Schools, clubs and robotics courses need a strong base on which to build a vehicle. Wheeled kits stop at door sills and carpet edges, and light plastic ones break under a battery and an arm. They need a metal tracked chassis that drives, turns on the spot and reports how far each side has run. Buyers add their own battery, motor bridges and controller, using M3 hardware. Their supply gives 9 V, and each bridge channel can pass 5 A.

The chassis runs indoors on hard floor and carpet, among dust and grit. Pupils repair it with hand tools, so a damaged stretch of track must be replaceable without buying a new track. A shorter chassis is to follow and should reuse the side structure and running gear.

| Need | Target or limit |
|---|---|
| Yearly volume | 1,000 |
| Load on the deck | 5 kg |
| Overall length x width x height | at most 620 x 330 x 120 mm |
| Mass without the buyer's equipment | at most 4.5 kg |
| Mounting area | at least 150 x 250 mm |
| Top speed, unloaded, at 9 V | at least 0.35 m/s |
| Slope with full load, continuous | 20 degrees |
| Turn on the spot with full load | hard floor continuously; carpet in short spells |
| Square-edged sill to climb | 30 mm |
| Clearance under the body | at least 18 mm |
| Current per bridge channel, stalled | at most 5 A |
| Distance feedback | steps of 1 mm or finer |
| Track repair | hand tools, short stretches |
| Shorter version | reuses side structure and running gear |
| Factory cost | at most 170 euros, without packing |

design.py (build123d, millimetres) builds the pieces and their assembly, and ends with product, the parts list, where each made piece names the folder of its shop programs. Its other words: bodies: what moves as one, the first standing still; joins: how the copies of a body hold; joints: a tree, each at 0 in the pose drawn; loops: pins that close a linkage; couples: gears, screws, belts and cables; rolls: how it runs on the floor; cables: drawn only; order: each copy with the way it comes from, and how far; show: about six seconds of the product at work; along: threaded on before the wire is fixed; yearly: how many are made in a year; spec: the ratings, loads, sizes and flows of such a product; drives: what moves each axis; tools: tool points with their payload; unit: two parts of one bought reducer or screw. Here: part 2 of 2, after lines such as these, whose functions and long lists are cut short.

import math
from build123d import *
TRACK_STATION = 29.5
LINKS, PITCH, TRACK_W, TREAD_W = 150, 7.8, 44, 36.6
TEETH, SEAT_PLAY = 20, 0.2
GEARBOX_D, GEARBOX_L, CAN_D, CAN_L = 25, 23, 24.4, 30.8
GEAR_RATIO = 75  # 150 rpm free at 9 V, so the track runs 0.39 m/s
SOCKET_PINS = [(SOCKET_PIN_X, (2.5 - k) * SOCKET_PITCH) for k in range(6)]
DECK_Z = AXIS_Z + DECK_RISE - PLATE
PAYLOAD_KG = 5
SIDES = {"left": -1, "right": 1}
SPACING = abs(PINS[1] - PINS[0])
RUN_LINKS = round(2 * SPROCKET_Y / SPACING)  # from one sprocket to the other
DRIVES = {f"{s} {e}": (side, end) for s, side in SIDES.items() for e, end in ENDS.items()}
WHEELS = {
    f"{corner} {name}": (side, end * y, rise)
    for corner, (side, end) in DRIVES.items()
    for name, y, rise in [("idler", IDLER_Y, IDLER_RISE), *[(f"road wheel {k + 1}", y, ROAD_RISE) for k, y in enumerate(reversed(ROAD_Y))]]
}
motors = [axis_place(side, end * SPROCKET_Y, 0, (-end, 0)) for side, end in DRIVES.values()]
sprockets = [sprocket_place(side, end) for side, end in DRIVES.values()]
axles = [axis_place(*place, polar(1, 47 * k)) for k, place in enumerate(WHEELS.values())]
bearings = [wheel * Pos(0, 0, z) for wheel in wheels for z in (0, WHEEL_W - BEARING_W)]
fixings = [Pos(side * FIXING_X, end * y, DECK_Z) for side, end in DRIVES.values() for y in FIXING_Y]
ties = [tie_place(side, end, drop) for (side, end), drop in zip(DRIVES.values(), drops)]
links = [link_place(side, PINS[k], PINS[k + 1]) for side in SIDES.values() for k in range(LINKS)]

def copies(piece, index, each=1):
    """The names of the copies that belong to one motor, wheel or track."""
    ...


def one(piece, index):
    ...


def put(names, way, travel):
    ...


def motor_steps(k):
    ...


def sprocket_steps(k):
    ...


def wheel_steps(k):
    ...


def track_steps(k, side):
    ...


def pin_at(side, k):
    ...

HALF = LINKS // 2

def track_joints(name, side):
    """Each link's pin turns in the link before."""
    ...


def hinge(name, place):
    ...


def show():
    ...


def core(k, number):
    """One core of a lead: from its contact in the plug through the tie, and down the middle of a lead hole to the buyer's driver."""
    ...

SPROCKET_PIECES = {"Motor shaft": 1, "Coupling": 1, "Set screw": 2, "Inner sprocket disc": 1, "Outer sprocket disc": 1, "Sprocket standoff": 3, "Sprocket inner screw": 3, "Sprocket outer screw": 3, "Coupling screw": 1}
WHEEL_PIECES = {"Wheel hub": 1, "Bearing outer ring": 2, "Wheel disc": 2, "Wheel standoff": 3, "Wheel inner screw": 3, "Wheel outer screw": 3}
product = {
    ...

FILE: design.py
    "bodies": {
        "frame": ["Deck-1"],
        **{f"{name} sprocket": [copy for piece, each in SPROCKET_PIECES.items() for copy in copies(piece, k, each)] for k, name in enumerate(DRIVES)},
        **{f"{name} rotor": [one("Motor rotor", k), one("Encoder magnet", k)] for k, name in enumerate(DRIVES)},
        **{name: [copy for piece, each in WHEEL_PIECES.items() for copy in copies(piece, k, each)] for k, name in enumerate(WHEELS)},
        **{f"{name} link {k + 1}": [one(piece, n * LINKS + k) for piece in ("Track link", "Track pin")] for n, name in enumerate(SIDES) for k in range(LINKS)},
    },
    "joins": [
        *[[one("Track pin", k), one("Track link", k), "press"] for k in range(len(links))],
        *[[one("Bearing outer ring", k), one("Wheel hub", k // 2), "press"] for k in range(len(bearings))],
        *[[one("Lead tie", k), "Deck-1", "snap"] for k in range(len(ties))],
        *[[one("Hall switch", k), one("Encoder board", k // 2), "solder"] for k in range(2 * len(DRIVES))],
        *[[one(a, k), one(b, k), how] for k in range(len(DRIVES)) for a, b, how in (
            ("Encoder board", "Motor case", "solder"),
            ("Encoder socket", "Encoder board", "solder"),
            ("Encoder magnet", "Motor rotor", "press"),
            ("Encoder cap", "Encoder board", "snap"),
            ("Lead plug", "Encoder socket", "press"),  # its contacts grip, and its latch locks it
        )],
    ],
    "joints": [
        *[hinge(f"{name} sprocket", at * Pos(0, 0, TRACK_STATION)) for name, at in zip(DRIVES, sprockets)],
        *[hinge(f"{name} rotor", at * Pos(0, 0, -GEARBOX_L)) for name, at in zip(DRIVES, motors)],
        *[hinge(name, at * Pos(0, 0, TRACK_STATION)) for name, at in zip(WHEELS, axles)],
        *[joint for name, side in SIDES.items() for joint in track_joints(name, side)],
    ],
    "couples": [
        *[{"follows": f"{name} rotor", "drive": f"{name} sprocket", "ratio": GEAR_RATIO, "between": [one("Motor rotor", k), one("Motor shaft", k)], "unit": True} for k, name in enumerate(DRIVES)],
        *[{"follows": f"{name} link 1", "drive": f"{name} rear sprocket", "ratio": -SPACING * TEETH / 360, "between": [one("Track link", n * LINKS), one("Outer sprocket disc", 2 * n + 1)]} for n, name in enumerate(SIDES)],
        *[{"follows": f"{name} front sprocket", "drive": f"{name} link 1", "ratio": -360 / TEETH / SPACING, "between": [one("Outer sprocket disc", 2 * n), one("Track link", n * LINKS + RUN_LINKS)]} for n, name in enumerate(SIDES)],
    ],
    "loops": [{"between": [f"{name} link {HALF}", f"{name} link {HALF + 1}"], "at": pin_at(side, HALF), "axis": [1, 0, 0]} for name, side in SIDES.items()],
    "drives": [{"joint": f"{name} sprocket", "by": [one("Motor case", k), one("Motor shaft", k)], "rated": 0.3, "peak": 0.9, "speed": 900, "brake": False} for k, name in enumerate(DRIVES)],  # the speed is the free one; 600 at rated torque
    "rolls": {"along": [0, 1, 0], "wheels": []},  # on its tracks, and it steers by their difference in speed
    "tools": [{"on": "Deck-1", "at": [0, 0, DECK_Z], "payload_kg": PAYLOAD_KG}],  # in use the chassis is the other way up, and the load stands on the deck
    # The chassis is sold without battery, drivers or controller: the buyer mounts them on the deck, where the four leads end.
    # Motor rail: 9 V from the buyer's pack, fuse and stop switch; a motor takes 0.2 A free, 1.6 A at rated torque and 4.5 A stalled.
    # With the full payload it turns on the spot within the rated torque on a hard floor; on carpet that takes up to 0.5 N m, in short spells.
    # Encoder rail: 5 V from the buyer's controller, 9 mA a board.
    # Leads 1 to 4 reach the left front, left rear, right front and right rear motor, each from an H-bridge of 5 A and two counter inputs.
    # Cores: 1 motor -, 2 encoder supply, 3 channel B, 4 channel A, 5 ground, 6 motor +. There are no brakes, fans or other sensors.
    # A tie holds each lead 1.5 clear of its hole's deburred edge. The loose ends, 280 long, are drawn as far as the deck's load face
    "cables": [core(k, number) for k in range(len(DRIVES)) for number in range(len(SOCKET_PINS))],
    # Every screw without a lock nut goes in with medium thread locker; axle screws take 1.2 N m, against a spanner on the post's foot.
    "order": [
        {"put": ["Deck-1"]},
        put(copies("Side plate A", 0, 2) + copies("Side plate B", 0, 2), (0, 0, 1), 20),
        put(copies("Deck screw", 0, len(fixings)), (0, 0, -1), 14),
        # The nuts are tightened with both webs of a side clamped to a straight edge, which lines them up and squares them to the deck.
        put(copies("Deck nut", 0, len(fixings)), (0, 0, 1), 8),
        put(copies("Lead tie", 0, len(ties)), (0, 0, 1), 8),
        *[step for k in range(len(DRIVES)) for step in motor_steps(k) + sprocket_steps(k)],
        *[step for k in range(len(WHEELS)) for step in wheel_steps(k)],
        # A track is pinned up on the bench, wrapped round the wheels, closed with its last pin and drawn just snug at the idlers
        *[step for k, side in enumerate(SIDES.values()) for step in track_steps(k, side)],
    ],
    "show": show(),
    "spec": {
        "grams": 3800, "size": [280, 550, 110], "volts": 9,
        "loads": [{"on": "Wheel hub-2", "newtons": round((3.8 + PAYLOAD_KG) * 9.81 / 2), "way": [0, 0, -1]}],  # on a kerb, two wheels carry it all
    },
}
